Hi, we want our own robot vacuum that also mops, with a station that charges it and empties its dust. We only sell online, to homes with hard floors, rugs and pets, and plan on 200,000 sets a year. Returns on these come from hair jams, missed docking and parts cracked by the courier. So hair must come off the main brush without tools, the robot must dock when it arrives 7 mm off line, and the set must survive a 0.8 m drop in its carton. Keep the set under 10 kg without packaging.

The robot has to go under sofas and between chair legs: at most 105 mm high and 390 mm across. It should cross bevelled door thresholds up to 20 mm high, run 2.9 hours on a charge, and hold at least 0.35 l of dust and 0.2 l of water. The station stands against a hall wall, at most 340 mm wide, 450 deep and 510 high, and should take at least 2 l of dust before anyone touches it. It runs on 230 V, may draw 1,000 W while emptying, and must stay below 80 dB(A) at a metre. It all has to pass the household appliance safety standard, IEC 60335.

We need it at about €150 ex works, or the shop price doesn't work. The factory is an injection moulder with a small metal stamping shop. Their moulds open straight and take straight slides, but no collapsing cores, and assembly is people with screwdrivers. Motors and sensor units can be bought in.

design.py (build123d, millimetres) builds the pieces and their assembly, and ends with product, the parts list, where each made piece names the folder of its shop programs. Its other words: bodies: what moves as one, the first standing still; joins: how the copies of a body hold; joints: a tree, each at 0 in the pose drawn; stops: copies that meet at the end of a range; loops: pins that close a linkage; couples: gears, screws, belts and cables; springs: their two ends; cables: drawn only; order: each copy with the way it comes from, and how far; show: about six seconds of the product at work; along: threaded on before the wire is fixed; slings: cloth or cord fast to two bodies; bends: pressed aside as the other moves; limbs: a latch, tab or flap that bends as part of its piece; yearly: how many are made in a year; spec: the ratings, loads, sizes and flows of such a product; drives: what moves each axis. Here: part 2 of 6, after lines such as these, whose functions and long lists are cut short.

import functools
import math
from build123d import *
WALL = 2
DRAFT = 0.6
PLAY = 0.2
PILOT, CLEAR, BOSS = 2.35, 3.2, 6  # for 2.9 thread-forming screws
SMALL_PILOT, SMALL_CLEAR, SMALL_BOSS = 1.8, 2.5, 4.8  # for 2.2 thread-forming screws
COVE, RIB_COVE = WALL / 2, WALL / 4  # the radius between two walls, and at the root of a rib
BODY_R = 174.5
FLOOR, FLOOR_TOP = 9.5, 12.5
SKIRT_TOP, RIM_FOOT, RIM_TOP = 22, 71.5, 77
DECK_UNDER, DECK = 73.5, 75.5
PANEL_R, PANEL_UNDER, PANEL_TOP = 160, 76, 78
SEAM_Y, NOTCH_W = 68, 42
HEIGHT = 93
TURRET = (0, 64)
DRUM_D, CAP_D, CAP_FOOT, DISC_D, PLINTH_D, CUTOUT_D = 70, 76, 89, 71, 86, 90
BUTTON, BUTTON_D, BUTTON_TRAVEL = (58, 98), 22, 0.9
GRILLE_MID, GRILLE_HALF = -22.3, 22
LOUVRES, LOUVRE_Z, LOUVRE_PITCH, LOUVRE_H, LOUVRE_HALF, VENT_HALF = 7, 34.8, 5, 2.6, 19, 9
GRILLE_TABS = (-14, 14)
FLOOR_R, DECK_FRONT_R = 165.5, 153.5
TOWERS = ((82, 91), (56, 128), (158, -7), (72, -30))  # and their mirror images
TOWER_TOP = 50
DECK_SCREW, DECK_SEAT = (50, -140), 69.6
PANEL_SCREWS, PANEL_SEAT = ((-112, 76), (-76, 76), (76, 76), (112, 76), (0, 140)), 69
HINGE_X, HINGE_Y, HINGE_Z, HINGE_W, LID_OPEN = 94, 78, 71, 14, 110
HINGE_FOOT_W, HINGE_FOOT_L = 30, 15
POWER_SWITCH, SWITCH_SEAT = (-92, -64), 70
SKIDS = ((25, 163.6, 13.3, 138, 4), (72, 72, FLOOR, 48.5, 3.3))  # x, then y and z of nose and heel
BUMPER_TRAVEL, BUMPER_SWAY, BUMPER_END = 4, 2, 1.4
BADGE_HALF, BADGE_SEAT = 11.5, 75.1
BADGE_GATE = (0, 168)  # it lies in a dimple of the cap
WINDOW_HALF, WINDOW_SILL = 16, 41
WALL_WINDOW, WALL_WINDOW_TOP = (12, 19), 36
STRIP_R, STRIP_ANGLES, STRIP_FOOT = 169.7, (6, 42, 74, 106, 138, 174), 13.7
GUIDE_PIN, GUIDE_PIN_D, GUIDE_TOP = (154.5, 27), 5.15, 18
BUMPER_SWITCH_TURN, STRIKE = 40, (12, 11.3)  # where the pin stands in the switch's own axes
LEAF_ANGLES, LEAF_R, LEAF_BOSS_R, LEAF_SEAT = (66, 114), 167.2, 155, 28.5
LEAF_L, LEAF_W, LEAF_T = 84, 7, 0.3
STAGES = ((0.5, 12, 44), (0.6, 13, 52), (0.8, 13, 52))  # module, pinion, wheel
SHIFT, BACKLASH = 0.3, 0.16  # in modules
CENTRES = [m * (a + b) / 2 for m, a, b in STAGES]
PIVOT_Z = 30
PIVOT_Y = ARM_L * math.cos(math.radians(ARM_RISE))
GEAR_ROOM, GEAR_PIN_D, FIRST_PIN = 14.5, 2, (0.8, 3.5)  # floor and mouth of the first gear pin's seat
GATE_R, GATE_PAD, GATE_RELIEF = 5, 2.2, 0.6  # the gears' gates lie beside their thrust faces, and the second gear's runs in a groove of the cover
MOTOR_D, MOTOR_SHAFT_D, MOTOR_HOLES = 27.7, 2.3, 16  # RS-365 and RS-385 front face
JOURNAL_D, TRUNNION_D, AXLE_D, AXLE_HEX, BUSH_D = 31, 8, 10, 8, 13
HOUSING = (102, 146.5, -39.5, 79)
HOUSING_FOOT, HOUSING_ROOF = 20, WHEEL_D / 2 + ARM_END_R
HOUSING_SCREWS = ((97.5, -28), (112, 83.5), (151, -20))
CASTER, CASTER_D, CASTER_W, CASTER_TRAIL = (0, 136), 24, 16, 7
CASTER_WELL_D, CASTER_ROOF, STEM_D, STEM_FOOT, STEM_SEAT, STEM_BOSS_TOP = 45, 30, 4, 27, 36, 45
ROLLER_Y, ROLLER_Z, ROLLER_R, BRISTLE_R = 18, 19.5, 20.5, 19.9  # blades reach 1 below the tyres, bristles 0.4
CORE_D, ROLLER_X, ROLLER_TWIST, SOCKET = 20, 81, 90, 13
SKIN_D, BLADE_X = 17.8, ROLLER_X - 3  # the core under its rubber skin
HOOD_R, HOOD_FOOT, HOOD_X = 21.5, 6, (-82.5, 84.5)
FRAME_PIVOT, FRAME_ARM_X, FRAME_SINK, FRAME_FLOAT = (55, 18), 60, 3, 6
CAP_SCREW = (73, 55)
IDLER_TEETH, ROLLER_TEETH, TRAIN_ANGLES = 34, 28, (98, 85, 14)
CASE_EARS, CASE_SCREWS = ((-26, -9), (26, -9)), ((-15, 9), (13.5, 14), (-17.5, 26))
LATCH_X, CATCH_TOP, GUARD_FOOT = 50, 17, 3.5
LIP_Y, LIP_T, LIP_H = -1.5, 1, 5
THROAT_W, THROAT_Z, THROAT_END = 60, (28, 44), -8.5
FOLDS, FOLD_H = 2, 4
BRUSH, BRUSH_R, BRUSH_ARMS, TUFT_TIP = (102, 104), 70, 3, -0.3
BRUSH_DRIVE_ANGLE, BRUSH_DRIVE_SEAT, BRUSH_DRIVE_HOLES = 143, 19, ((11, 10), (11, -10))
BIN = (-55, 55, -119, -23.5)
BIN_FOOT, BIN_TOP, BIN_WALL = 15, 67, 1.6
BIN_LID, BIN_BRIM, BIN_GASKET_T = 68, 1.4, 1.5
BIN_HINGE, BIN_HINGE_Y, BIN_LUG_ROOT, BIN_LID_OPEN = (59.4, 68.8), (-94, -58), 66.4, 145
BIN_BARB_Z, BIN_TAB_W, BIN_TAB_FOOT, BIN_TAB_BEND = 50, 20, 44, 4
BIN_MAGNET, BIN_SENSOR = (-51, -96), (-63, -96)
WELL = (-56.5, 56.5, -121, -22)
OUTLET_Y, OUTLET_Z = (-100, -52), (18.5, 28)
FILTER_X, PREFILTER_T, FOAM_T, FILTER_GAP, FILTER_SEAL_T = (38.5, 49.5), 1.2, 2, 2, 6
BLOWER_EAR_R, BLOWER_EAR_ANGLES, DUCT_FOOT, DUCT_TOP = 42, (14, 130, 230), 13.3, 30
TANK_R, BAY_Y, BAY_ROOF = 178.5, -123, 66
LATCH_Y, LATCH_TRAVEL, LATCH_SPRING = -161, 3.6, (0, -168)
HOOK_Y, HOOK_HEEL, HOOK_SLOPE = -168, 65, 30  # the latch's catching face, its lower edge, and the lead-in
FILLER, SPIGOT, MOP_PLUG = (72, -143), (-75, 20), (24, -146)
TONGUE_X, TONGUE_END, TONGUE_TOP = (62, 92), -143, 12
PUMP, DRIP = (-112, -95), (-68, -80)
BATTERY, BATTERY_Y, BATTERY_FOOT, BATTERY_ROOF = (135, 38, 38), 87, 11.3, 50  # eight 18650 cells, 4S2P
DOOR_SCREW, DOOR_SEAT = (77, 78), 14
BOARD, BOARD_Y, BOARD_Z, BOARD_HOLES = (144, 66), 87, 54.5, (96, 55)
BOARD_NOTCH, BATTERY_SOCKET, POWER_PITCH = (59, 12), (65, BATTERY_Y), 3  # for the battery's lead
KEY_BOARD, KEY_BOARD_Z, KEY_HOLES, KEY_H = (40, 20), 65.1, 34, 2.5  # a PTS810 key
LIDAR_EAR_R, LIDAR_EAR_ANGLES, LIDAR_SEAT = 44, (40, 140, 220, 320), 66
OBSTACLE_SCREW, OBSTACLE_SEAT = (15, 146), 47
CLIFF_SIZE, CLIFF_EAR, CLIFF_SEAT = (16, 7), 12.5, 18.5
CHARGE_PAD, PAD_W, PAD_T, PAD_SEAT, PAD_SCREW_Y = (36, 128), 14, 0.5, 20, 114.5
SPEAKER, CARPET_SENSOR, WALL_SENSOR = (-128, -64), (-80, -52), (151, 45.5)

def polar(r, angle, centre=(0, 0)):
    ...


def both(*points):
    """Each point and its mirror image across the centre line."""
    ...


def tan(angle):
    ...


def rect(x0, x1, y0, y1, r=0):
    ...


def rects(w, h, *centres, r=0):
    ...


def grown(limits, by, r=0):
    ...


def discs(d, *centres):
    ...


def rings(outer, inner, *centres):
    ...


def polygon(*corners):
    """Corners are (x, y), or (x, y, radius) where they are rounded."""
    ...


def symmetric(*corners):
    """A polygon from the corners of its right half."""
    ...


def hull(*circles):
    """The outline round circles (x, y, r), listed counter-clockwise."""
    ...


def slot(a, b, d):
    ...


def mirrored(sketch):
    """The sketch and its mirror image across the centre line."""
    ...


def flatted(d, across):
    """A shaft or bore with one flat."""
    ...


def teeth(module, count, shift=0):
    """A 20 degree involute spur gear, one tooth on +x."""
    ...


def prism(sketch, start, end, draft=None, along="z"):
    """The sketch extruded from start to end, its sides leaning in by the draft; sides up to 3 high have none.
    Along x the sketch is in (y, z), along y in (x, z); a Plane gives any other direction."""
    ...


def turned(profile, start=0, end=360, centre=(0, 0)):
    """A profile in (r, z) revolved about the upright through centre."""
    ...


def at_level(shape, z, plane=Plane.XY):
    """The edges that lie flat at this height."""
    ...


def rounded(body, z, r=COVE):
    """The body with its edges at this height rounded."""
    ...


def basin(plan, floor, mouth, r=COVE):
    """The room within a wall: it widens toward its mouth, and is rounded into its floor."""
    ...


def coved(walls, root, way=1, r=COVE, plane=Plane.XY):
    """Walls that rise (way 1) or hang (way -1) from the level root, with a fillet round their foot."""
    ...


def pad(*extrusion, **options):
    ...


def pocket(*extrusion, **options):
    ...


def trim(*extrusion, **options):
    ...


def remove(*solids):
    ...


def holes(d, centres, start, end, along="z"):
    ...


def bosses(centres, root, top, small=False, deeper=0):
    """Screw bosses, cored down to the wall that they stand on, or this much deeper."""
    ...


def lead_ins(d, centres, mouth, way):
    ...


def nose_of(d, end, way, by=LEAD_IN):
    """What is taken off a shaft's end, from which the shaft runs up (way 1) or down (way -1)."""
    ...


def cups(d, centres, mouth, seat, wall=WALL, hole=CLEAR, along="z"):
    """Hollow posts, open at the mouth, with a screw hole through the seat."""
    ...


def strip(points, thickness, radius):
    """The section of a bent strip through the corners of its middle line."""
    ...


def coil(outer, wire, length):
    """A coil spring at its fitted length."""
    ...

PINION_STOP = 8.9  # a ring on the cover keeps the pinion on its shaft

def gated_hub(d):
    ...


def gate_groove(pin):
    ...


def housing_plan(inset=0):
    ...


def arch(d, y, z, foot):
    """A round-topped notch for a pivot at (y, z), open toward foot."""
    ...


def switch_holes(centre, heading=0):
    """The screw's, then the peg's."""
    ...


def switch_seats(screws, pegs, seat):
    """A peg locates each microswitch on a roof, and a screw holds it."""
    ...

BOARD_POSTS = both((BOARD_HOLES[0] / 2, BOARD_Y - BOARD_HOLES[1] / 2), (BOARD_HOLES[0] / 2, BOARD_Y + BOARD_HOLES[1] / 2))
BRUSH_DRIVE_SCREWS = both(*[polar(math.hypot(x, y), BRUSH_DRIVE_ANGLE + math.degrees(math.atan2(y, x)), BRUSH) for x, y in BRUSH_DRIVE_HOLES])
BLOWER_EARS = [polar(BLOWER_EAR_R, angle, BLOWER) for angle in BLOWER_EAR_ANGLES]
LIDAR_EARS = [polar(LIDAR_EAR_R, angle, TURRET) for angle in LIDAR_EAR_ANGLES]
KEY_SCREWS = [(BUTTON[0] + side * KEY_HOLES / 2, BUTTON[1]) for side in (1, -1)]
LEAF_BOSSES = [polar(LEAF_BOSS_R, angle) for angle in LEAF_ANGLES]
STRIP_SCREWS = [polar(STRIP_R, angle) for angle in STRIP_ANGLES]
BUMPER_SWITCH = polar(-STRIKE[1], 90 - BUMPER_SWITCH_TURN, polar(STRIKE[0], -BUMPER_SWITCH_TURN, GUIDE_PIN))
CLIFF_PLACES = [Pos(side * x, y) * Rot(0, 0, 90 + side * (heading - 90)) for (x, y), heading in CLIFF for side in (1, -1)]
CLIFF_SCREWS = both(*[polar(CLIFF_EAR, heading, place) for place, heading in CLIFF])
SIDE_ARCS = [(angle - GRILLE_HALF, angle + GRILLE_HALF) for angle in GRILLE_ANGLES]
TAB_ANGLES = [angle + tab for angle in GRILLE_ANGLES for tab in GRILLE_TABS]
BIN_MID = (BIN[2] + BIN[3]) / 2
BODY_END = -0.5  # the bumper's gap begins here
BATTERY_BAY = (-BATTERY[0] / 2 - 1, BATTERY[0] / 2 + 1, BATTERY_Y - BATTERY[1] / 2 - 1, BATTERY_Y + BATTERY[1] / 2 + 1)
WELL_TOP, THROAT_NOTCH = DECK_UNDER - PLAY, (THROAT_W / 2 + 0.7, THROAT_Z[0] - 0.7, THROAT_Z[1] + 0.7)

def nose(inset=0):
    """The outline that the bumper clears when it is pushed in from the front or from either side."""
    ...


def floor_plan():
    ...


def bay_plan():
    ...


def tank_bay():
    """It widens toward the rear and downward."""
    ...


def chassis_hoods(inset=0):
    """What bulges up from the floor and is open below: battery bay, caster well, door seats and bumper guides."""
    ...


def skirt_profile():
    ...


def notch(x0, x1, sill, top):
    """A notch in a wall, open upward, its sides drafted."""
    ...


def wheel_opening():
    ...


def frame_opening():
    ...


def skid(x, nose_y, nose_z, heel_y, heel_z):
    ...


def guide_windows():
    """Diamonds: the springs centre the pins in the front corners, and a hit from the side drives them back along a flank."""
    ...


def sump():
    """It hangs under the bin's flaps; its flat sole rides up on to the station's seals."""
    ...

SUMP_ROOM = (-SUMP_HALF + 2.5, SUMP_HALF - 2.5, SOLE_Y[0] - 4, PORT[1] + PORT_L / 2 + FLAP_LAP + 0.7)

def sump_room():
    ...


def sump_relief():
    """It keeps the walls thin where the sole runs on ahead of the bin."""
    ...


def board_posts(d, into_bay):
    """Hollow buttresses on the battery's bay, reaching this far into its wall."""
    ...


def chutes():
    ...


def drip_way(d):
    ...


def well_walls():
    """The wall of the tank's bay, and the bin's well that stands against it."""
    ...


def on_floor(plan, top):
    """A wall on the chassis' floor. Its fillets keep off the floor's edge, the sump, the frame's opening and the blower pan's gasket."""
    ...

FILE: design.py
@functools.cache
def make_chassis():
    towers = both(*TOWERS)
    with BuildPart() as chassis:
        pad(floor_plan(), FLOOR, FLOOR_TOP)
        pad(mirrored(rect(*TONGUE_X, TONGUE_END, BAY_Y + 3, 2)), FLOOR, TONGUE_TOP + 0.1)
        add([turned(skirt_profile(), *arc) for arc in SIDE_ARCS])
        add(prism(nose(0.1) & rect(-133, 133, 80, 200), FLOOR_TOP, LEAF_SEAT - 0.5) - basin(nose(2.3), FLOOR_TOP, LEAF_SEAT))
        for angle in TAB_ANGLES:  # sockets for the grilles' tabs
            pad(Rot(0, 0, angle) * rect(BODY_R - 6.4, BODY_R - 3.9, -4, 4), 15.4, SKIRT_TOP + 4)
            pad(Rot(0, 0, angle) * rects(2.6, 1.8, (BODY_R - 3.1, 7.05), (BODY_R - 3.1, -7.05)), 17.6, SKIRT_TOP - 0.1)
        # The tank's bay: its wall with the bin's well, its roof, and the dark band above the tank.
        add(on_floor(well_walls(), WELL_TOP))
        pocket(rect(-200, 200, -200, BAY_Y + 5), WELL_TOP, BAY_ROOF + WALL)
        pad(bay_plan(), BAY_ROOF, BAY_ROOF + WALL)
        add(prism(discs(2 * BODY_R - 0.6) & rect(-200, 200, -200, BAY_Y), BAY_ROOF + WALL, RIM_FOOT - 0.1) - basin(discs(2 * BODY_R - 4.6), BAY_ROOF + WALL, RIM_FOOT))
        pad(discs(8, *both(DECK_SCREW)), BAY_ROOF + WALL, DECK_SEAT)
        pad(rect(-109, 109, BAY_Y - 2 * COVE, BAY_Y + 1), BAY_ROOF - 2 * COVE, BAY_ROOF)  # for the fillet under the roof
        remove(tank_bay())
        holes(5, both(DECK_SCREW), BAY_ROOF, DECK_SEAT - 1.5)
        holes(SMALL_CLEAR, both(DECK_SCREW), BAY_ROOF, DECK_SEAT)
        pocket(rect(-7.5, 7.5, HOOK_Y - 0.3, LATCH_Y + 1) + rects(12.2, 6.2, MOP_PLUG), BAY_ROOF, BAY_ROOF + WALL)
        pocket(discs(10, SPIGOT), BAY_Y - 1, BAY_Y + 4, along="y")
        pocket(discs(14.4, SPIGOT), BAY_Y - 1, BAY_Y + 1.4, along="y")
        # The bin's well is notched for the throat, the blower's duct and the bin's latch
        pocket(notch(-THROAT_NOTCH[0], THROAT_NOTCH[0], THROAT_NOTCH[1], 80), WELL[3] - 1, WELL[3] + 4, 0, "y")
        pocket(notch(OUTLET_Y[0] - 4, OUTLET_Y[1] + 4, OUTLET_Z[0] - 3, 80), WELL[1] - 1, WELL[1] + 4, 0, "x")
        pocket(notch(BIN_MID - BIN_TAB_W / 2 - 1.5, BIN_MID + BIN_TAB_W / 2 + 1.5, BIN_TAB_FOOT - 2, 80), WELL[0] + 1, WELL[0] - 4, 0, "x")
        pad(grown(SUMP_ROOM, 2.2, 3), FLOOR_TOP, BIN_FOOT)
        pad(rects(100, 2, (0, WELL[2] + 12)), FLOOR_TOP, BIN_FOOT)
        guides = rects(2, 140, *both((42, BIN_MID))) + rects(140, 2, (0, OUTLET_Y[0] - 10), (0, OUTLET_Y[1] + 14))
        add((prism(guides, FLOOR_TOP, 40) & prism(grown(WELL, 1), 0, 80, 0)) - prism(grown(BIN, PLAY), BIN_TOP, 0))
        add(sump())
        remove(sump_room())
        remove(chutes(), *sump_relief())
        # Ribs that tie the well to the left wheel's collar and stiffen the floor
        ties = rect(-HOUSING[0] - 6, WELL[0] - 1, -41, -39.2) + mirrored(rect(BATTERY_BAY[1] + 1, 76, 99.1, 100.9) + rect(23.1, 24.9, BATTERY_BAY[3] + 1, 130))
        pad(ties, FLOOR_TOP, FLOOR_TOP + 6)
        # Bays that open downward
        battery_bay, caster_well, *low_hoods = chassis_hoods()
        add([coved(battery_bay, FLOOR_TOP), coved(caster_well, FLOOR_TOP) & prism(nose(0.6), FLOOR, DECK, 0), *low_hoods])
        for hood in chassis_hoods(WALL):
            remove(hood)
        pocket(rects(4.2, 11.2, BATTERY_SOCKET), BATTERY_ROOF, BATTERY_ROOF + WALL)
        pad(discs(SMALL_BOSS, *both(DOOR_SCREW)), DOOR_SEAT + WALL, DOOR_SEAT + 8)
        holes(SMALL_PILOT, both(DOOR_SCREW), DOOR_SEAT, DOOR_SEAT + 6.5)
        pad(discs(13.2, CASTER), CASTER_ROOF + WALL, STEM_SEAT + WALL)
        pad(discs(STEM_D + 5, CASTER), STEM_SEAT + WALL, STEM_BOSS_TOP)
        holes(9.2, [CASTER], CASTER_ROOF, STEM_SEAT)
        holes(STEM_D + 0.36, [CASTER], STEM_SEAT, STEM_BOSS_TOP)
        bosses(both(OBSTACLE_SCREW), CASTER_ROOF + WALL, OBSTACLE_SEAT, small=True)
        pocket(guide_windows(), GUIDE_TOP - WALL, GUIDE_TOP)
        switch_seats(*[both(hole) for hole in switch_holes(BUMPER_SWITCH, 180 - BUMPER_SWITCH_TURN)], GUIDE_TOP)
        # Collars and saddles for the wheel modules and the roller frame
        add(on_floor(mirrored(housing_plan()), HOUSING_FOOT) - prism(wheel_opening(), FLOOR_TOP, HOUSING_FOOT, -DRAFT))
        pocket(wheel_opening() + frame_opening(), FLOOR, FLOOR_TOP)
        pad(mirrored(rect(HOUSING[1] - WALL + 0.1, HOUSING[1] - 0.1, PIVOT_Y - 3.7, PIVOT_Y + 3.7)), HOUSING_FOOT, PIVOT_Z - 2.2)
        pad(mirrored(rect(FRAME_ARM_X + 1.7, FRAME_ARM_X + 8, FRAME_PIVOT[0] - 5, FRAME_PIVOT[0] + 5)), FLOOR_TOP, FRAME_PIVOT[1] + 2.7)
        for side in (1, -1):
            pocket(discs(JOURNAL_D + PLAY, (PIVOT_Y, PIVOT_Z)), side * (HOUSING[0] - 1), side * (HOUSING[0] + 3), 0, "x")
            pocket(discs(TRUNNION_D + PLAY, (PIVOT_Y, PIVOT_Z)), side * (HOUSING[1] - 3), side * (HOUSING[1] + 1), 0, "x")
            pocket(arch(5.2, *FRAME_PIVOT, 24), side * FRAME_ARM_X, side * (FRAME_ARM_X + 8.5), 0, "x")
        bosses(both(CAP_SCREW), FLOOR_TOP, FRAME_PIVOT[1] + 2.7, small=True)
        bosses(both(*HOUSING_SCREWS), FLOOR_TOP, HOUSING_FOOT, deeper=1.2)
        # Towers for the upper shell, posts for the board, bosses for the units
        add(coved(prism(discs(10.6, *towers), FLOOR, TOWER_TOP), FLOOR_TOP))
        pocket(discs(7.4, *towers), FLOOR, TOWER_TOP - 1.6)
        holes(CLEAR, towers, TOWER_TOP - 1.6, TOWER_TOP)
        add(coved(prism(board_posts(8, 1.2), FLOOR_TOP, BOARD_Z - 7), FLOOR_TOP) - prism(grown(BATTERY_BAY, 0.4), FLOOR, BOARD_Z, 0))
        pocket(board_posts(4.8, 0.1), FLOOR, BOARD_Z - 9)
        bosses(BOARD_POSTS, BOARD_Z - 7, BOARD_Z, small=True)
        bosses(BLOWER_EARS, FLOOR_TOP, DUCT_TOP - WALL)
        bosses(BRUSH_DRIVE_SCREWS, FLOOR_TOP, BRUSH_DRIVE_SEAT, small=True, deeper=1.2)
        bosses(LEAF_BOSSES, FLOOR_TOP, LEAF_SEAT, small=True)
        bosses(both((CHARGE_PAD[0], PAD_SCREW_Y)), FLOOR_TOP, PAD_SEAT, small=True)
        bosses(CLIFF_SCREWS, FLOOR_TOP, CLIFF_SEAT, small=True)
        # Skids that lift the caster and the roller on to a threshold
        add([skid(side * x, *ends) for x, *ends in SKIDS for side in (1, -1)])
        # Seats for sensors, speaker and pump
        w, h = CLIFF_SIZE
        pad(rings(31.2, 28.2, SPEAKER) + (rects(10, 17, WALL_SENSOR, r=3) - rects(7.2, 14.2, WALL_SENSOR, r=1.5)) + (rects(27, 27, PUMP, r=1.5) - rects(24, 24, PUMP)), FLOOR_TOP, FLOOR_TOP + 3)
        pad(rects(20, 27, PUMP) - rects(24, 24, PUMP), FLOOR_TOP + 3, FLOOR_TOP + 11)
        pad(discs(5.8, DRIP), FLOOR_TOP, FLOOR_TOP + 7)
        holes(2.8, [DRIP], FLOOR_TOP + 7, FLOOR)
        pad(drip_way(13) - drip_way(10.3), FLOOR, FLOOR - 1)  # locates the drip bar
        pocket(drip_way(5), FLOOR, FLOOR + 1.4)
        windows = Sketch([place * rects(w + 0.3, h + 0.3, r=1).face() for place in CLIFF_PLACES]) + rects(PAD_W + 0.6, PAD_W + 2, *both(CHARGE_PAD), r=0.5)
        windows += discs(12.4, *both(BRUSH)) + discs(16.2, CARPET_SENSOR) + discs(2.5, SPEAKER, *[polar(7, 60 * k, SPEAKER) for k in range(6)])
        pocket(windows, FLOOR, FLOOR_TOP)
    return chassis.part


def rim_profile(inner, under=DECK_UNDER):
    """The white rim: it rises from the moat round the gloss disc and rolls over the edge."""
    edge = BODY_R - PLAY
    return polygon((inner, under), (edge - 2.2, under), (edge - 2.1, RIM_FOOT), (edge, RIM_FOOT), (edge - PLAY, RIM_TOP, 2.5),
                   (edge - 4, RIM_TOP, 4), (edge - 9, DECK), (inner, DECK))


def hinge_saddles():
    return mirrored(rect(HINGE_X - HINGE_W / 2 - 5.5, HINGE_X + HINGE_W / 2 + 5.5, HINGE_Y - 4.6, HINGE_Y + 4.6))


def hinge_slots(by=0):
    return rects(HINGE_W + 4 * PLAY + 2 * by, 21.2 + by, *both((HINGE_X, HINGE_Y - 7.4 - by / 2)))


def hinge_pans(by=0):
    """The hinges' feet lie in these while the lid is shut."""
    return rects(HINGE_FOOT_W + 1.4 + 2 * by, HINGE_FOOT_L + 4.5 + 2 * by, *both((HINGE_X, HINGE_Y - 14.25 - HINGE_FOOT_L / 2)), r=1 + by)


def sensor_seat(centre=(0, 0)):
    """A rim round a magnetic sensor"""
    return rects(7.6, 16.6, centre, r=1) - rects(5.2, 14.2, centre)


BUTTON_CUP = 70


@functools.cache
def make_upper_shell():
    half_gap = math.degrees(-BODY_END / BODY_R)
    ledge = DECK_UNDER - 0.5
    with BuildPart() as shell:
        pad(discs(2 * DECK_FRONT_R), DECK_UNDER, DECK)
        add(turned(rim_profile(DECK_FRONT_R - 1), 180 + half_gap, 360 - half_gap))
        # The ledge that the bumper's cap slides on
        front = rect(-118, 118, 0, 200)
        pad((nose() - discs(2 * DECK_FRONT_R - 4)) & front, ledge - WALL, ledge)
        pad(rings(2 * DECK_FRONT_R, 2 * DECK_FRONT_R - 4) & front, ledge, DECK_UNDER)
        add([prism(Rot(0, 0, angle) * rect(BODY_R - 6.2, BODY_R - 3.9, -4, 4), DECK_UNDER, RIM_FOOT - 3) for angle in TAB_ANGLES])
        pad(discs(PLINTH_D, TURRET), DECK, PANEL_TOP - 0.5)
        pocket(discs(DRUM_D + 0.7, TURRET), DECK_UNDER, PANEL_TOP)
        pad(discs(8, *both(DECK_SCREW, (130, -20))), DECK, PANEL_UNDER)  # the lid rests on these
        # Under the lid: the bin's opening, and the tongue that closes the throat's notch
        pocket(grown(WELL, 0.4, 3) + rect(0, BIN_HINGE[0] + 6, BIN_HINGE_Y[0] - 6, BIN_HINGE_Y[1] + 6, 2) + rects(14, BIN_TAB_W + 3, (WELL[0], BIN_MID), r=2), DECK_UNDER, DECK)
        pad(sensor_seat(BIN_SENSOR), DECK_UNDER, DECK_UNDER - 2)
        pad(rect(-THROAT_NOTCH[0], THROAT_NOTCH[0], WELL[3] + 0.5, WELL[3] + 2.4), DECK_UNDER, THROAT_NOTCH[2])
        pad(rects(29, 23, POWER_SWITCH, r=3), DECK_UNDER, SWITCH_SEAT - WALL)
        pocket(rects(25, 19, POWER_SWITCH, r=1.5), DECK, SWITCH_SEAT)
        pocket(rects(19, 12.7, POWER_SWITCH), SWITCH_SEAT - WALL, SWITCH_SEAT)
        bosses(both(DECK_SCREW), DECK_UNDER, DECK_SEAT, small=True)
        holes(SMALL_PILOT - 0.08, both(DECK_SCREW), DECK_UNDER, DECK - 0.2)
        # Under the front panel: its seats, the button's cup and the hinges' saddles
        pad(discs(9, *PANEL_SCREWS), DECK_UNDER, PANEL_SEAT - WALL)
        holes(SMALL_BOSS + 0.7, PANEL_SCREWS, DECK, PANEL_SEAT)
        holes(SMALL_CLEAR, PANEL_SCREWS, PANEL_SEAT, PANEL_SEAT - WALL)
        cups(BUTTON_D + 3, [BUTTON], DECK, BUTTON_CUP, 1.5, 3.3)
        pad(hinge_saddles() + hinge_slots(1.4), DECK_UNDER, HINGE_Z - 4)  # a collar round each slot lets the mould shut flat
        pad(hinge_pans(1.6), DECK_UNDER, HINGE_Z)
        pocket(hinge_pans(), DECK, HINGE_Z + 1.6)
        pocket(hinge_slots(), DECK, HINGE_Z - 4)
        for side in (1, -1):
            pocket(arch(4.2, HINGE_Y, HINGE_Z, DECK + 1), side * (HINGE_X - HINGE_W / 2 - 4.1), side * (HINGE_X + HINGE_W / 2 + 4.1), 0, "x")
        bosses(both(*TOWERS), DECK_UNDER, TOWER_TOP)
        bosses(LIDAR_EARS, DECK_UNDER, LIDAR_SEAT, small=True)
        bosses(KEY_SCREWS, DECK_UNDER, KEY_BOARD_Z + 1, small=True)
        # Ribs that stiffen the deck
        ribs = mirrored(rect(61, 150, -46.7, -45.3)) + rect(-100, 100, -17.7, -16.3) + rect(-50, 50, 111.3, 112.7)
        pad(ribs, DECK_UNDER, DECK_UNDER - 3)
    return shell.part


def gloss_disc(y0, y1):
    """That part of the disc on top, with its rounded edge and the turret's cutout."""
    disc = turned(polygon((0, PANEL_UNDER), (PANEL_R, PANEL_UNDER), (PANEL_R, PANEL_TOP, 1.2), (0, PANEL_TOP)))
    return disc & prism(rect(-200, 200, y0, y1) - discs(CUTOUT_D, TURRET), 0, 100, 0)


def make_lid():
    with BuildPart() as lid:
        add(gloss_disc(-200, SEAM_Y))
        pocket(polygon((SEAM_Y - 1.4, PANEL_UNDER), (SEAM_Y + 1, PANEL_UNDER), (SEAM_Y + 1, PANEL_TOP - 0.8), (SEAM_Y, PANEL_TOP - 0.8)), -200, 200, 0, "x")  # clears the panel
        pocket(symmetric((NOTCH_W / 2 + 6, -PANEL_R - 1), (NOTCH_W / 2 - 3, -PANEL_R + 5, 12)), PANEL_UNDER, PANEL_TOP)
        pad(rects(HINGE_FOOT_W + 0.2, 1.2, *both((HINGE_X, HINGE_Y - 15.3 - HINGE_FOOT_L))), PANEL_UNDER, PANEL_UNDER - 1)  # locates the hinges
    return lid.part


def make_lid_hinge():
    """A goose neck about the origin, so that the lid rises clear of the front panel"""
    under, neck, start = PANEL_UNDER - HINGE_Z, (12.5, 16.9), 278
    arc = rings(2 * neck[1], 2 * neck[0]) & polygon((0, 0), (0, under), (-20, under), (-20, -20), polar(25, start))
    profile = arc + slot((0, 0), polar(neck[1] - 2, start - 5), 3.6) + discs(4.6)
    with BuildPart() as hinge:
        for side in (1, -1):
            pad(profile, 0, side * HINGE_W / 2, along="x")
            pad(rect(-14.5 - HINGE_FOOT_L, -14.5, under - 3, under), 0, side * HINGE_FOOT_W / 2, along="x")
            pad(discs(3.9), side * HINGE_W / 2, side * (HINGE_W / 2 + 3.6), along="x")
    return hinge.part


def make_front_panel():
    with BuildPart() as panel:
        add(gloss_disc(SEAM_Y + 0.4, 200))
        holes(BUTTON_D + 0.4, [BUTTON], PANEL_UNDER, PANEL_TOP)
        bosses(PANEL_SCREWS, PANEL_UNDER, PANEL_SEAT, small=True)
        pad(rects(2, 3.6, *both((HINGE_X - HINGE_W / 2 - 2, HINGE_Y), (HINGE_X + HINGE_W / 2 + 2, HINGE_Y))), PANEL_UNDER, HINGE_Z + 2.15)  # caps over the trunnions
    return panel.part


BUTTON_FOOT, KEY_TOP = BUTTON_CUP + 1.5 + BUTTON_TRAVEL, KEY_BOARD_Z + 1 + KEY_H
TIP_FOOT, TIP_T = KEY_TOP + 0.35, 2


BUTTON_FLAT = BUTTON_D / 2 + 0.6  # it sinks the gate


def make_button():
    with BuildPart() as button:
        add(turned(polygon((0, PANEL_UNDER - 1), (BUTTON_D / 2, PANEL_UNDER - 1), (BUTTON_D / 2 - 0.05, PANEL_TOP + 0.1, 0.6), (0, PANEL_TOP + 0.1))))
        pad(discs(BUTTON_D + 2.4) & rect(-BUTTON_D, BUTTON_FLAT, -BUTTON_D, BUTTON_D), PANEL_UNDER, BUTTON_FOOT)
        pocket(discs(BUTTON_D - 2), BUTTON_FOOT, PANEL_UNDER + 0.4)
        pad(discs(3.1), PANEL_UNDER + 0.4, TIP_FOOT + TIP_T)
        fillet(at_level(button, PANEL_UNDER + 0.4), RIB_COVE)
    return button.part


def make_button_tip():
    """Rubber, to take up the stroke that is left when the key has closed"""
    with BuildPart() as tip:
        pad(discs(3), 0, TIP_T)
    return tip.part


BUTTON_SPRING_L = PANEL_UNDER + 0.4 - BUTTON_CUP - 1.5


def make_button_spring():
    return coil(7, 0.45, BUTTON_SPRING_L)


def make_turret_window():
    with BuildPart() as window:
        pad(discs(DRUM_D + 0.3), DECK_UNDER, CAP_FOOT + 1.5)
        pad(discs(DRUM_D + 8), DECK_UNDER - 1.5, DECK_UNDER)
        pocket(discs(DRUM_D - 3.2), DECK_UNDER - 1.5, CAP_FOOT + 1.5)
    return window.part


def make_turret_cap():
    r, seat = CAP_D / 2, DRUM_D / 2 + 0.05
    with BuildPart() as cap:
        add(turned(polygon((0, CAP_FOOT + 1.5), (seat, CAP_FOOT + 1.5), (seat, CAP_FOOT), (r, CAP_FOOT), (r - 0.1, HEIGHT, 1.5), (0, HEIGHT))))
        pocket(discs(DISC_D + 0.4), HEIGHT, HEIGHT - 0.5)
    return cap.part


def make_turret_disc():
    with BuildPart() as disc:
        pad(discs(DISC_D), 0, 0.5)
    return disc.part


def make_side_grille():
    """Built about +x; the same moulding serves both sides."""
    inner, foot, top = BODY_R - 2.8, SKIRT_TOP + 0.05, RIM_FOOT - 0.1
    with BuildPart() as grille:
        add(turned(polygon((inner, foot), (BODY_R, foot), (BODY_R - PLAY, top), (inner - PLAY, top)), -GRILLE_HALF, GRILLE_HALF))
        add([turned(rect(BODY_R - 3.7, BODY_R - 2.45, z0, z1), tab - 2, tab + 2) for tab in GRILLE_TABS for z0, z1 in ((SKIRT_TOP - 1.6, SKIRT_TOP + 4), (RIM_FOOT - 4, RIM_FOOT + 1.7))])
        heights = [(0, LOUVRE_Z + LOUVRE_H / 2 + k * LOUVRE_PITCH) for k in range(LOUVRES)]
        grooves = prism(rects(2 * BODY_R * math.sin(math.radians(LOUVRE_HALF)), LOUVRE_H + 0.3, *heights, r=1.2), BODY_R + 1, 160, along="x")
        remove(grooves - prism(discs(2 * BODY_R - 3), 0, 80, 0))
        pocket(rects(2 * BODY_R * math.sin(math.radians(VENT_HALF)), LOUVRE_H - 0.6, *heights, r=0.8), BODY_R, 168, along="x")
    return grille.part


def battery_door_plan(inset=0):
    return grown(BATTERY_BAY, -0.3 - inset, 2) + mirrored(slot((DOOR_SCREW[0] - 9, DOOR_SCREW[1]), DOOR_SCREW, 10 - 2 * inset))


def make_battery_door():
    with BuildPart() as door:
        pad(battery_door_plan(), FLOOR, BATTERY_FOOT)
        cups(5.2, both(DOOR_SCREW), FLOOR, DOOR_SEAT, 1.6, SMALL_CLEAR)
    return door.part


# ================================================================ Bumper

BUMPER_ARC = (BUMPER_END, 180 - BUMPER_END)
WINDOW_X = BODY_R * math.sin(math.radians(WINDOW_HALF))
WALL_WINDOW_Y = [BODY_R * math.sin(math.radians(angle)) for angle in WALL_WINDOW]


def bumper_profile(inside=0, outside=0):
    return polygon((BODY_R - 2.4 - inside, SKIRT_TOP), (BODY_R + PLAY - outside, SKIRT_TOP), (BODY_R - 0.3 - outside, RIM_FOOT), (BODY_R - 1.9 - inside, RIM_FOOT))


def window_notch(by=0):
    return prism(notch(-WINDOW_X - by, WINDOW_X + by, WINDOW_SILL - by, RIM_FOOT), 150, 180, 0, "y")


def wall_notch(by=0):
    return prism(notch(WALL_WINDOW_Y[0] - by, WALL_WINDOW_Y[1] + by, WALL_WINDOW_TOP + by, SKIRT_TOP), 155, 180, 0, "x")


def make_bumper():
    with BuildPart() as bumper:
        add(turned(bumper_profile(), 0, 180))
        trim(rect(-200, 200, BODY_R * tan(BUMPER_END), 200), SKIRT_TOP, RIM_FOOT)
        remove(window_notch(), wall_notch())
        pad(discs(SMALL_BOSS + 0.6, *STRIP_SCREWS), SKIRT_TOP, SKIRT_TOP + 6)
        holes(SMALL_PILOT, STRIP_SCREWS, SKIRT_TOP, SKIRT_TOP + 6)
    return bumper.part


def window_flange(start, end, z0, z1):
    """The lap behind a window, by which it is glued to the bumper's inside."""
    return turned((bumper_profile(1.2) - bumper_profile(0.05)) & rect(0, 200, z0, z1), start, end)


def make_front_window():
    """Clear to infrared, for the obstacle sensor and the station's beacon"""
    with BuildPart() as window:
        add(turned(bumper_profile(0.1), 60, 120) & window_notch(-0.1))
        add(window_flange(90 - WINDOW_HALF - 1.2, 90 + WINDOW_HALF + 1.2, WINDOW_SILL - 2.5, RIM_FOOT - 2.5))
    return window.part


def make_wall_window():
    with BuildPart() as window:
        add(turned(bumper_profile(0.1), 0, 30) & wall_notch(-0.1))
        add(window_flange(WALL_WINDOW[0] - 1, WALL_WINDOW[1] + 1, SKIRT_TOP, WALL_WINDOW_TOP + 2.5))
    return window.part


def badge_plan(by=0):
    return rings(2 * (BODY_R - 3.5 + by), 2 * (PANEL_R + 5 - by)) & polygon((0, -by * 5), polar(200, 90 - BADGE_HALF), polar(200, 90 + BADGE_HALF))


def make_bumper_cap():
    with BuildPart() as cap:
        tongue = polygon((BODY_R - 3.5, DECK_UNDER), (BODY_R - 3.4, RIM_FOOT - 2), (BODY_R - 2.05, RIM_FOOT - 2), (BODY_R - 2, DECK_UNDER))  # for the weld
        add(turned(rim_profile(PANEL_R - 2, DECK_UNDER - PLAY) + tongue, *BUMPER_ARC))
        pocket(badge_plan(0.15), RIM_TOP + 0.5, BADGE_SEAT)
        holes(3.5, [BADGE_GATE], BADGE_SEAT, BADGE_SEAT - GATE_RELIEF)
    return cap.part


def make_badge():
    with BuildPart() as badge:
        pad(badge_plan(), BADGE_SEAT, PANEL_TOP)
        fillet(badge.edges().group_by(Axis.Z)[-1], 0.5)
    return badge.part


def strip_profile():
    return polygon((FLOOR_R + 0.7, STRIP_FOOT), (FLOOR_R + 3.5, STRIP_FOOT), (BODY_R + PLAY - 0.1, SKIRT_TOP - 2.5), (BODY_R + PLAY, SKIRT_TOP),
                   (BODY_R - 2.2, SKIRT_TOP), (BODY_R - 2.3, SKIRT_TOP - 2), (FLOOR_R + 2.5, STRIP_FOOT + WALL), (FLOOR_R + 0.7, STRIP_FOOT + WALL))


def make_bumper_strip():
    """Its pins float in the chassis' windows and work the bumper switches"""
    room = turned(polygon((150, STRIP_FOOT), (FLOOR_R + 3.4, STRIP_FOOT), (BODY_R, SKIRT_TOP - 2.5), (BODY_R, SKIRT_TOP), (150, SKIRT_TOP)), 0, 180)
    with BuildPart() as ring:
        add(turned(strip_profile(), *BUMPER_ARC))
        add(prism(discs(7.2, *STRIP_SCREWS), STRIP_FOOT, SKIRT_TOP) & room)
        holes(4.7, STRIP_SCREWS, STRIP_FOOT, SKIRT_TOP - 1.6)
        holes(SMALL_CLEAR, STRIP_SCREWS, SKIRT_TOP - 1.6, SKIRT_TOP)
        pad(mirrored(rect(GUIDE_PIN[0] - 3.5, FLOOR_R + 0.5, GUIDE_PIN[1] - 4, GUIDE_PIN[1] + 6)), STRIP_FOOT, STRIP_FOOT + WALL)
        pad(discs(GUIDE_PIN_D, *both(GUIDE_PIN)), STRIP_FOOT + WALL, GUIDE_TOP + 5.5)
        holes(2.2, both(GUIDE_PIN), STRIP_FOOT, GUIDE_TOP + 4)
    return ring.part


LEAF_BEND, LEAF_FOOT_W, LEAF_RISE = 1.8, 8, 2.4


def make_bumper_spring():
    """A blade across the bumper's curve, on a foot; the origin is under the screw"""
    reach = LEAF_R - LEAF_BOSS_R
    with BuildPart() as spring:
        pad(strip([(-4, LEAF_T / 2), (reach, LEAF_T / 2), (reach, LEAF_RISE + 1)], LEAF_T, LEAF_BEND), -LEAF_FOOT_W / 2, LEAF_FOOT_W / 2, 0, "y")
        pad(rect(-LEAF_L / 2, LEAF_L / 2, LEAF_RISE, LEAF_RISE + LEAF_W), reach - LEAF_T / 2, reach + LEAF_T / 2, along="x")
        holes(SMALL_CLEAR, [(0, 0)], 0, LEAF_T)
    return spring.part


PAD_BEND = 0.6
PAD_PATH = [(CHARGE_PAD[1] + PAD_W / 2 - PAD_SCREW_Y, FLOOR + PAD_T / 2 - PAD_SEAT), (CHARGE_PAD[1] - PAD_W / 2 - PAD_SCREW_Y, FLOOR + PAD_T / 2 - PAD_SEAT),
            (CHARGE_PAD[1] - PAD_W / 2 - PAD_SCREW_Y, PAD_T / 2), (-3.5, PAD_T / 2)]


def make_charge_pad():
    """The origin is under the screw"""
    with BuildPart() as contact:
        pad(strip(PAD_PATH, PAD_T, PAD_BEND), -PAD_W / 2, PAD_W / 2, 0, "x")
        holes(SMALL_CLEAR, [(0, 0)], 0, PAD_T)
    return contact.part


# ================================================================ Roller unit and side brushes
# The gear case has its origin on the roller's axis: x forward, y up, z toward the robot's right.

ROLLER_AXIS = (ROLLER_Y, ROLLER_Z)
ROLLER_MODULE = STAGES[1][0]
IDLER_AT = polar(ROLLER_MODULE * (ROLLER_TEETH + IDLER_TEETH) / 2, TRAIN_ANGLES[0])
REDUCER_AT = polar(ROLLER_MODULE * (IDLER_TEETH + STAGES[1][1]) / 2, TRAIN_ANGLES[1], IDLER_AT)
ROLLER_MOTOR_AT = polar(CENTRES[0], TRAIN_ANGLES[2], REDUCER_AT)
ROLLER_MOTOR_SCREWS = [polar(MOTOR_HOLES / 2, TRAIN_ANGLES[2] + side * 90, ROLLER_MOTOR_AT) for side in (1, -1)]
CAP_W, BEARING_X = 16, ROLLER_X + 4.5
LEG_Y = (ROLLER_Y - HOOD_R - WALL - 0.15, ROLLER_Y + HOOD_R + WALL + 0.15)
EAR_Y = [ROLLER_Y + y for y, _ in CASE_EARS]


def hood(inset=0):
    """The roller's tunnel; its legs open downward with draft."""
    r = HOOD_R + WALL - inset
    section = discs(2 * r, ROLLER_AXIS) & rect(-50, 50, ROLLER_Z, 60)
    section += polygon((ROLLER_Y - r - 0.15, HOOD_FOOT), (ROLLER_Y + r + 0.15, HOOD_FOOT), (ROLLER_Y + r, ROLLER_Z), (ROLLER_Y - r, ROLLER_Z))
    ends = rect(HOOD_X[0] - 5, HOOD_X[1] + WALL + PLAY - inset, -60, 90)
    return prism(section, HOOD_X[0] - inset, 95, 0, "x") & prism(ends, HOOD_FOOT, 60)


def frame_arm():
    """Its underside meets the chassis' floor when the frame has sunk, and its tail when the frame has floated up."""
    y, z = FRAME_PIVOT
    under = FLOOR_TOP + 7 * tan(FRAME_SINK)
    return polygon((LEG_Y[1] - 1.5, under), (y - 5, under), (y + 8, FLOOR_TOP + 8 * tan(FRAME_FLOAT) - 0.03), (y + 7, z + 3), (LEG_Y[1] - 1.5, z + 3))


@functools.cache
def make_roller_frame():
    throat = rect(-THROAT_W / 2, THROAT_W / 2, *THROAT_Z, 3)
    catches = both(*[(LATCH_X, y) for y in LEG_Y])
    with BuildPart() as frame:
        add(hood())
        pad(throat, ROLLER_Y, THROAT_END, along="y")
        pad(rects(12, 3.6, *catches), HOOD_FOOT, CATCH_TOP)
        pad(rects(9, 7.4, *[(HOOD_X[0] + 4.5, y) for y in EAR_Y]), HOOD_FOOT, ROLLER_Z + CASE_EARS[0][1] + 3)
        add(prism(mirrored(rect(FRAME_ARM_X - 1.5, FRAME_ARM_X + 1.5, 0, 80)), FLOOR_TOP, 30) & prism(frame_arm(), -80, 80, 0, "x"))
        for side in (1, -1):
            pad(discs(4.9, FRAME_PIVOT), side * FRAME_ARM_X, side * (FRAME_ARM_X + 7.5), 0, "x")
        remove(hood(WALL))
        pocket(rect(-THROAT_W / 2 + 1.7, THROAT_W / 2 - 1.7, THROAT_Z[0] + 1.7, THROAT_Z[1] - 1.7, 1.5), THROAT_END, ROLLER_Y - 3, along="y")
        pocket(notch(ROLLER_Y - CAP_W / 2 - 0.1, ROLLER_Y + CAP_W / 2 + 0.1, ROLLER_Z + CAP_W / 2 + 0.1, HOOD_FOOT), HOOD_X[1] - 1, HOOD_X[1] + 3, 0, "x")
        holes(SMALL_PILOT, [(y, ROLLER_Z + CASE_EARS[0][1]) for y in EAR_Y], HOOD_X[0], HOOD_X[0] + 7, "x")
    return frame.part


HUB_BEARING, HUB_BEARING_Z = (15, 24, 5), 1.2  # a sealed 6802
STUB_BEARING, STUB_BEARING_Z = (4, 9, 4), 13.8  # a shielded 684
ROLLER_GEAR_Z = (9.4, 13.4)


def case_outline(inset=0):
    return hull((0, 0, 14.2 - inset), (*ROLLER_MOTOR_AT, 14 - inset), (*REDUCER_AT, 14.3 - inset), (*IDLER_AT, 14.3 - inset))

def make_roller_gear_case():
    side = (discs(2 * (HOOD_R + WALL)) + slot(*CASE_EARS, 7)) & rect(-40, 40, HOOD_FOOT - ROLLER_Z, 40)
    with BuildPart() as case:
        walls = prism(case_outline(), 0, -GEAR_ROOM, 1.2)
        add([walls, coved(walls, -WALL, -1) & prism(discs(2 * HOOD_R + WALL) & rect(-40, 40, CASE_EARS[0][1] - 3, 40), -WALL, -WALL - COVE)])
        remove(rounded(prism(case_outline(1.75), -GEAR_ROOM, -WALL, 1), -WALL))
        pad(side + discs(SMALL_BOSS + 1, *CASE_SCREWS), 0, -WALL, 1.2)
        bosses(CASE_SCREWS, -WALL, -GEAR_ROOM, small=True)
        pocket(discs(10.1, ROLLER_MOTOR_AT) + discs(2.8, *ROLLER_MOTOR_SCREWS) + discs(SMALL_CLEAR, *CASE_EARS), 0, -WALL)
        pad(discs(4.4, IDLER_AT), 0, 0.95)
        pad(discs(5, REDUCER_AT), -WALL, -FIRST_PIN[1])
        for pin, (floor, mouth) in ((REDUCER_AT, FIRST_PIN), (IDLER_AT, (0, WALL))):
            holes(GEAR_PIN_D - 0.02, [pin], -mouth, -floor)
            lead_ins(GEAR_PIN_D - 0.2, [pin], -mouth, 1)
        seat = HUB_BEARING_Z + HUB_BEARING[2]
        pad(discs(HUB_BEARING[1] + 3.6), -WALL, -seat)
        pocket(discs(HUB_BEARING[1] + 0.04), -seat, -HUB_BEARING_Z, 0.8)
        lead_ins(HUB_BEARING[1] - 0.3, [(0, 0)], -seat, 1)
        holes(HUB_BEARING[1] - 3, [(0, 0)], 0, -HUB_BEARING_Z)
    return case.part


def make_roller_gear_cover():
    pins, top, seat = [IDLER_AT, REDUCER_AT], -GEAR_ROOM - WALL, -STUB_BEARING_Z - STUB_BEARING[2]
    with BuildPart() as cover:
        pad(case_outline(0.1) + discs(SMALL_BOSS + 1, *CASE_SCREWS), -GEAR_ROOM, top)
        pad(case_outline(1.85) - case_outline(3.2) - discs(SMALL_BOSS + 1, *CASE_SCREWS), -GEAR_ROOM, 3 - GEAR_ROOM, 3)  # enters the case before the pins meet their holes
        pad(rings(7, 4.5, ROLLER_MOTOR_AT), -GEAR_ROOM, -PINION_STOP)
        pad(discs(5, *pins), top, top - 1.4)
        holes(GEAR_PIN_D + 0.05, pins, -GEAR_ROOM, top - 0.45)
        lead_ins(GEAR_PIN_D, pins, -GEAR_ROOM, -1)
        pocket(gate_groove(IDLER_AT), -GEAR_ROOM, -GEAR_ROOM - GATE_RELIEF)
        pad(discs(STUB_BEARING[1] + 3.6), top, seat - 0.8)
        holes(STUB_BEARING[1], [(0, 0)], -GEAR_ROOM, seat)
        lead_ins(STUB_BEARING[1], [(0, 0)], -GEAR_ROOM, -1)
        pocket(discs(SMALL_CLEAR, *CASE_SCREWS) + discs(7), -GEAR_ROOM, seat - 0.8, 0)
    return cover.part


def make_idler_gear():
    with BuildPart() as gear:
        pad(teeth(ROLLER_MODULE, IDLER_TEETH, -SHIFT), *ROLLER_GEAR_Z, 0)
        pocket(discs(15), 13.4, 11.4)
        pad(gated_hub(5), 11.4, GEAR_ROOM - PLAY)
        pad(discs(5), 9.4, 8.8)
        pad(discs(4.4), 8.8, WALL + PLAY)
        pocket(discs(GEAR_PIN_D + 0.15), 0, GEAR_ROOM, 0)
    return gear.part


def make_roller_gear():
    """It runs in a ball bearing on either side, and its square spigot drives the roller."""
    shoulder, end = HUB_BEARING_Z + HUB_BEARING[2], STUB_BEARING_Z + STUB_BEARING[2]
    with BuildPart() as gear:
        pad(teeth(ROLLER_MODULE, ROLLER_TEETH, SHIFT), *ROLLER_GEAR_Z, 0)
        pad(discs(5.4), ROLLER_GEAR_Z[1], STUB_BEARING_Z)
        pad(discs(STUB_BEARING[0] + 0.06), STUB_BEARING_Z, end)
        pad(discs(HUB_BEARING[0] + 1.6), ROLLER_GEAR_Z[0], shoulder)
        pad(discs(HUB_BEARING[0] + 0.08), shoulder, -0.4)
        remove(nose_of(STUB_BEARING[0], end, -1))
        pad(socket(-0.25), -0.4, -3.4)
        pad(socket(-0.25), -3.4, -9, 7)  # lets the roller tilt out
        pocket(discs(8.8), -9, 11.6)
    return gear.part


def socket(by=0):
    return rects(SOCKET + by, SOCKET + by, r=4 + by / 2)


def roller_skin():
    return prism(rings(CORE_D, SKIN_D), -BLADE_X, BLADE_X, 0)


def make_roller_core():
    with BuildPart() as core:
        pad(discs(CORE_D), -ROLLER_X, ROLLER_X, 0)
        remove(roller_skin())
        for side in (1, -1):
            pocket(socket(), side * ROLLER_X, side * 1)
    return core.part


def helical(section):
    """A row that winds round the core from end to end."""
    start = Pos(0, 0, -BLADE_X) * Rot(0, 0, -ROLLER_TWIST / 2) * section.face()
    return Solid.extrude_linear_with_rotation(start, (0, 0, 0), (0, 0, 2 * BLADE_X), ROLLER_TWIST)


def make_roller_blade():
    """Both blades and the skin that they stand on, moulded over the core in one shot."""
    section = polygon((CORE_D / 2 - 0.5, -1.3), (ROLLER_R, -0.5), (ROLLER_R, 0.5), (CORE_D / 2 - 0.5, 1.3))
    with BuildPart() as blade:
        add(roller_skin())
        add([Rot(0, 0, angle) * helical(section) for angle in (0, 180)])
    return blade.part


def make_bristle_row():
    with BuildPart() as row:
        add(helical(polygon((CORE_D / 2 - 1, -0.7), (BRISTLE_R, -0.75), (BRISTLE_R, 0.75), (CORE_D / 2 - 1, 0.7)) - discs(CORE_D)))
    return row.part


def make_roller_plug():
    """Closes the core's idle end and carries the bearing; the origin is on the core's end."""
    with BuildPart() as plug:
        pad(socket(0.04), 0, -8)
        pad(discs(CORE_D), 0, 1.2)
        pocket(socket(-4), -8, -1)
        pad(discs(5.4), 1.2, BEARING_X - ROLLER_X)
        pad(discs(4.04), BEARING_X - ROLLER_X, BEARING_X - ROLLER_X + 3)
        remove(nose_of(4, BEARING_X - ROLLER_X + 3, -1))
    return plug.part


def make_roller_end_cap():
    """Holds a 684 bearing; the origin is on the bearing's inner face."""
    inside = HOOD_X[1] - BEARING_X - 0.1
    with BuildPart() as cap:
        pad(discs(CAP_W + 8), inside - 1.6, inside)
        pad(rects(CAP_W, CAP_W, r=3), inside, 5.5)
        pocket(discs(9.4), inside - 1.6, 1)
        pocket(discs(8.96), 1, 4)
        lead_ins(8.7, [(0, 0)], 1, 1)
        pocket(discs(7), 4, 4.3)  # clears the inner ring
    return cap.part


GUARD_Y = (LEG_Y[0] - 5.5, LEG_Y[1] + 4.5)


def latch_posts():
    return [(x, y + side * 2.55) for x in (LATCH_X, -LATCH_X) for y, side in zip(LEG_Y, (-1, 1))]


def make_roller_guard():
    with BuildPart() as guard:
        pad(rect(HOOD_X[0] + 0.5, HOOD_X[1] + 7, *GUARD_Y, 3), GUARD_FOOT, HOOD_FOOT)
        for y, way in zip(GUARD_Y, (1, -1)):
            pocket(polygon((y, GUARD_FOOT), (y + way * 1.8, GUARD_FOOT), (y, GUARD_FOOT + 1.5)), -99, 99, 0, "x")
        pocket(rect(-ROLLER_X + 1, ROLLER_X - 1, ROLLER_Y - 16.5, ROLLER_Y + 16.5, 1), GUARD_FOOT, HOOD_FOOT)
        pocket(rects(2 * ROLLER_X - 3.6, LIP_T + 0.1, (0, LIP_Y)), GUARD_FOOT, LIP_H)
        # Runners ride on the floor, so that the floating frame keeps the roller's bite.
        runner = polygon((GUARD_Y[0] + 3, GUARD_FOOT), (ROLLER_Y - 5, 0, 10), (ROLLER_Y + 5, 0, 10), (GUARD_Y[1] - 3, GUARD_FOOT))
        add(prism(mirrored(rect(ROLLER_X - 0.9, ROLLER_X + 0.9, *GUARD_Y)), GUARD_FOOT, 0) & prism(runner, -99, 99, 0, "x"))
        pad(rect(HOOD_X[1] + 0.4, HOOD_X[1] + 3.4, ROLLER_Y - 6, ROLLER_Y + 6), HOOD_FOOT, ROLLER_Z - CAP_W / 2 - 0.1)  # holds the end cap up
        pad(rects(9, 1.3, *latch_posts()), HOOD_FOOT, CATCH_TOP + 3.4)
        for x, y in latch_posts():
            inward = math.copysign(1, ROLLER_Y - y)
            face, tip = y + inward * 0.4, y + inward * 1.55
            pad(polygon((face, CATCH_TOP - 0.35), (tip, CATCH_TOP + 0.8), (tip, CATCH_TOP + 1.2), (face, CATCH_TOP + 3.4)), x - 3.6, x + 3.6, 0, "x")  # its 45 degree ramp lets go at a pull
            pocket(rect(x - 4.3, x + 4.3, y + inward * 0.65, y + inward * 2.4), GUARD_FOOT, HOOD_FOOT)
    return guard.part


def make_guard_lip():
    """The rubber lip that wipes the floor behind the roller, cut from sheet."""
    with BuildPart() as lip:
        pad(rects(2 * ROLLER_X - 4, LIP_H, r=0.5), 0, LIP_T)
    return lip.part


def make_pivot_cap():
    """The origin is under the screw."""
    with BuildPart() as cap:
        pad(rect(FRAME_ARM_X + 2 - CAP_SCREW[0], 4, -5, 5, 1.5), 0, 1.8)
        holes(SMALL_CLEAR, [(0, 0)], 0, 1.8)
    return cap.part


SLEEVE_LIP, SLEEVE_CUFF = BIN[3] - 0.85, THROAT_END + 3.5


def sleeve_section(by):
    return rect(-THROAT_W / 2 - by, THROAT_W / 2 + by, THROAT_Z[0] - by, THROAT_Z[1] + by, 3 + by)


def bellows(by, swell=0):
    """The sleeve's outside or its bore: a neck, thin folds and a cuff."""
    start = WELL[3] + 4
    folds = [(start + (THROAT_END - start) * k / (2 * FOLDS), swell + FOLD_H * (k % 2)) for k in range(2 * FOLDS + 1)]
    with BuildPart() as body:
        loft([Plane.XZ.offset(-y) * sleeve_section(by + rise) for y, rise in ((SLEEVE_LIP, 0), *folds, (SLEEVE_CUFF, 0))], ruled=True)
    return body.part


def make_throat_sleeve():
    """Its cuff is stretched over the frame's throat and glued; its neck is shut in the well's wall between two flanges, and its lip presses on the bin."""
    with BuildPart() as sleeve:
        add(bellows(0.95, 0.45))
        pad(sleeve_section(3), WELL[3] + 2.7, WELL[3] + 3.7, along="y")
        pad(sleeve_section(1.7), WELL[3] - 0.05, WELL[3] - 1, along="y")
        remove(bellows(-0.3))
    return sleeve.part


BRUSH_SHAFT, BRUSH_BARB, TUFT_ROOT, TUFT_Z = (5, 4), (5.7, 5), (9, 20), (3.5, 6.5)


def make_brush_hub():
    arm = rect(6, TUFT_ROOT[1], -2.8, 2.8)
    with BuildPart() as hub:
        add(turned(polygon((0, TUFT_Z[0]), (11, TUFT_Z[0]), (10.9, FLOOR - 1, 2), (0, FLOOR - 1))))
        pocket(rings(18.6, 8.4), TUFT_Z[0], TUFT_Z[1])
        with PolarLocations(0, BRUSH_ARMS):
            pad(arm, TUFT_Z[0], TUFT_Z[1] + 1.3)
            pocket(rect(TUFT_ROOT[0], TUFT_ROOT[1] + 1, -1.55, 1.55), *TUFT_Z)
        pocket(flatted(BRUSH_SHAFT[0] + 0.15, BRUSH_SHAFT[1] + 0.15), FLOOR - 1, TUFT_Z[0])
        pocket(discs(BRUSH_BARB[0] + 0.7), TUFT_Z[0], BRUSH_BARB[1])
    return hub.part


def make_tuft():
    middle = sum(TUFT_Z) / 2
    with BuildPart() as tuft:
        pad(rect(*TUFT_ROOT, -1.5, 1.5), *TUFT_Z)
        loft([Plane.YZ.offset(TUFT_ROOT[1]) * rects(3, 3, (0, middle)), Plane.YZ.offset(BRUSH_R) * rects(9, 1.2, (0, TUFT_TIP + 0.6))])
    return tuft.part


# ================================================================ Bin and air path

BIN_FLOOR = BIN_FOOT + BIN_WALL
FILTER_SIZE = (BIN[3] - BIN[2] - 2 * BIN_WALL - 1.2, BIN_TOP - 2.6 - BIN_FLOOR)
CASSETTE = [size - 2 * FILTER_GAP for size in FILTER_SIZE]


def bin_tub(inset=0):
    """Rounded inside; outside its foot is square, to seal on the sump's rim."""
    tub = prism(grown(BIN, -inset, 4.5 - inset), BIN_TOP, BIN_FOOT + inset)
    return rounded(tub, BIN_FOOT + inset, inset / 2) if inset else tub


def lugs(plan, profile, level, along):
    """Hinge lugs, drafted up and down from their pin's level."""
    return (prism(plan, level, level + 8) + prism(plan, level, level - 8)) & prism(profile, -130, 130, 0, along)


def hinge_lugs(offset):
    """Two lugs, this far outward of the joints between the bin's and its lid's."""
    return rects(20, 3.9, *[(BIN_HINGE[0], y + way * offset) for y, way in zip(BIN_HINGE_Y, (-1, 1))])


BIN_TAB_X = BIN[0] - BIN_BRIM - 0.1


def bin_outlet(by=0):
    return rect(OUTLET_Y[0] - by, OUTLET_Y[1] + by, OUTLET_Z[0] - by, OUTLET_Z[1] + by, 2 + by / 2)
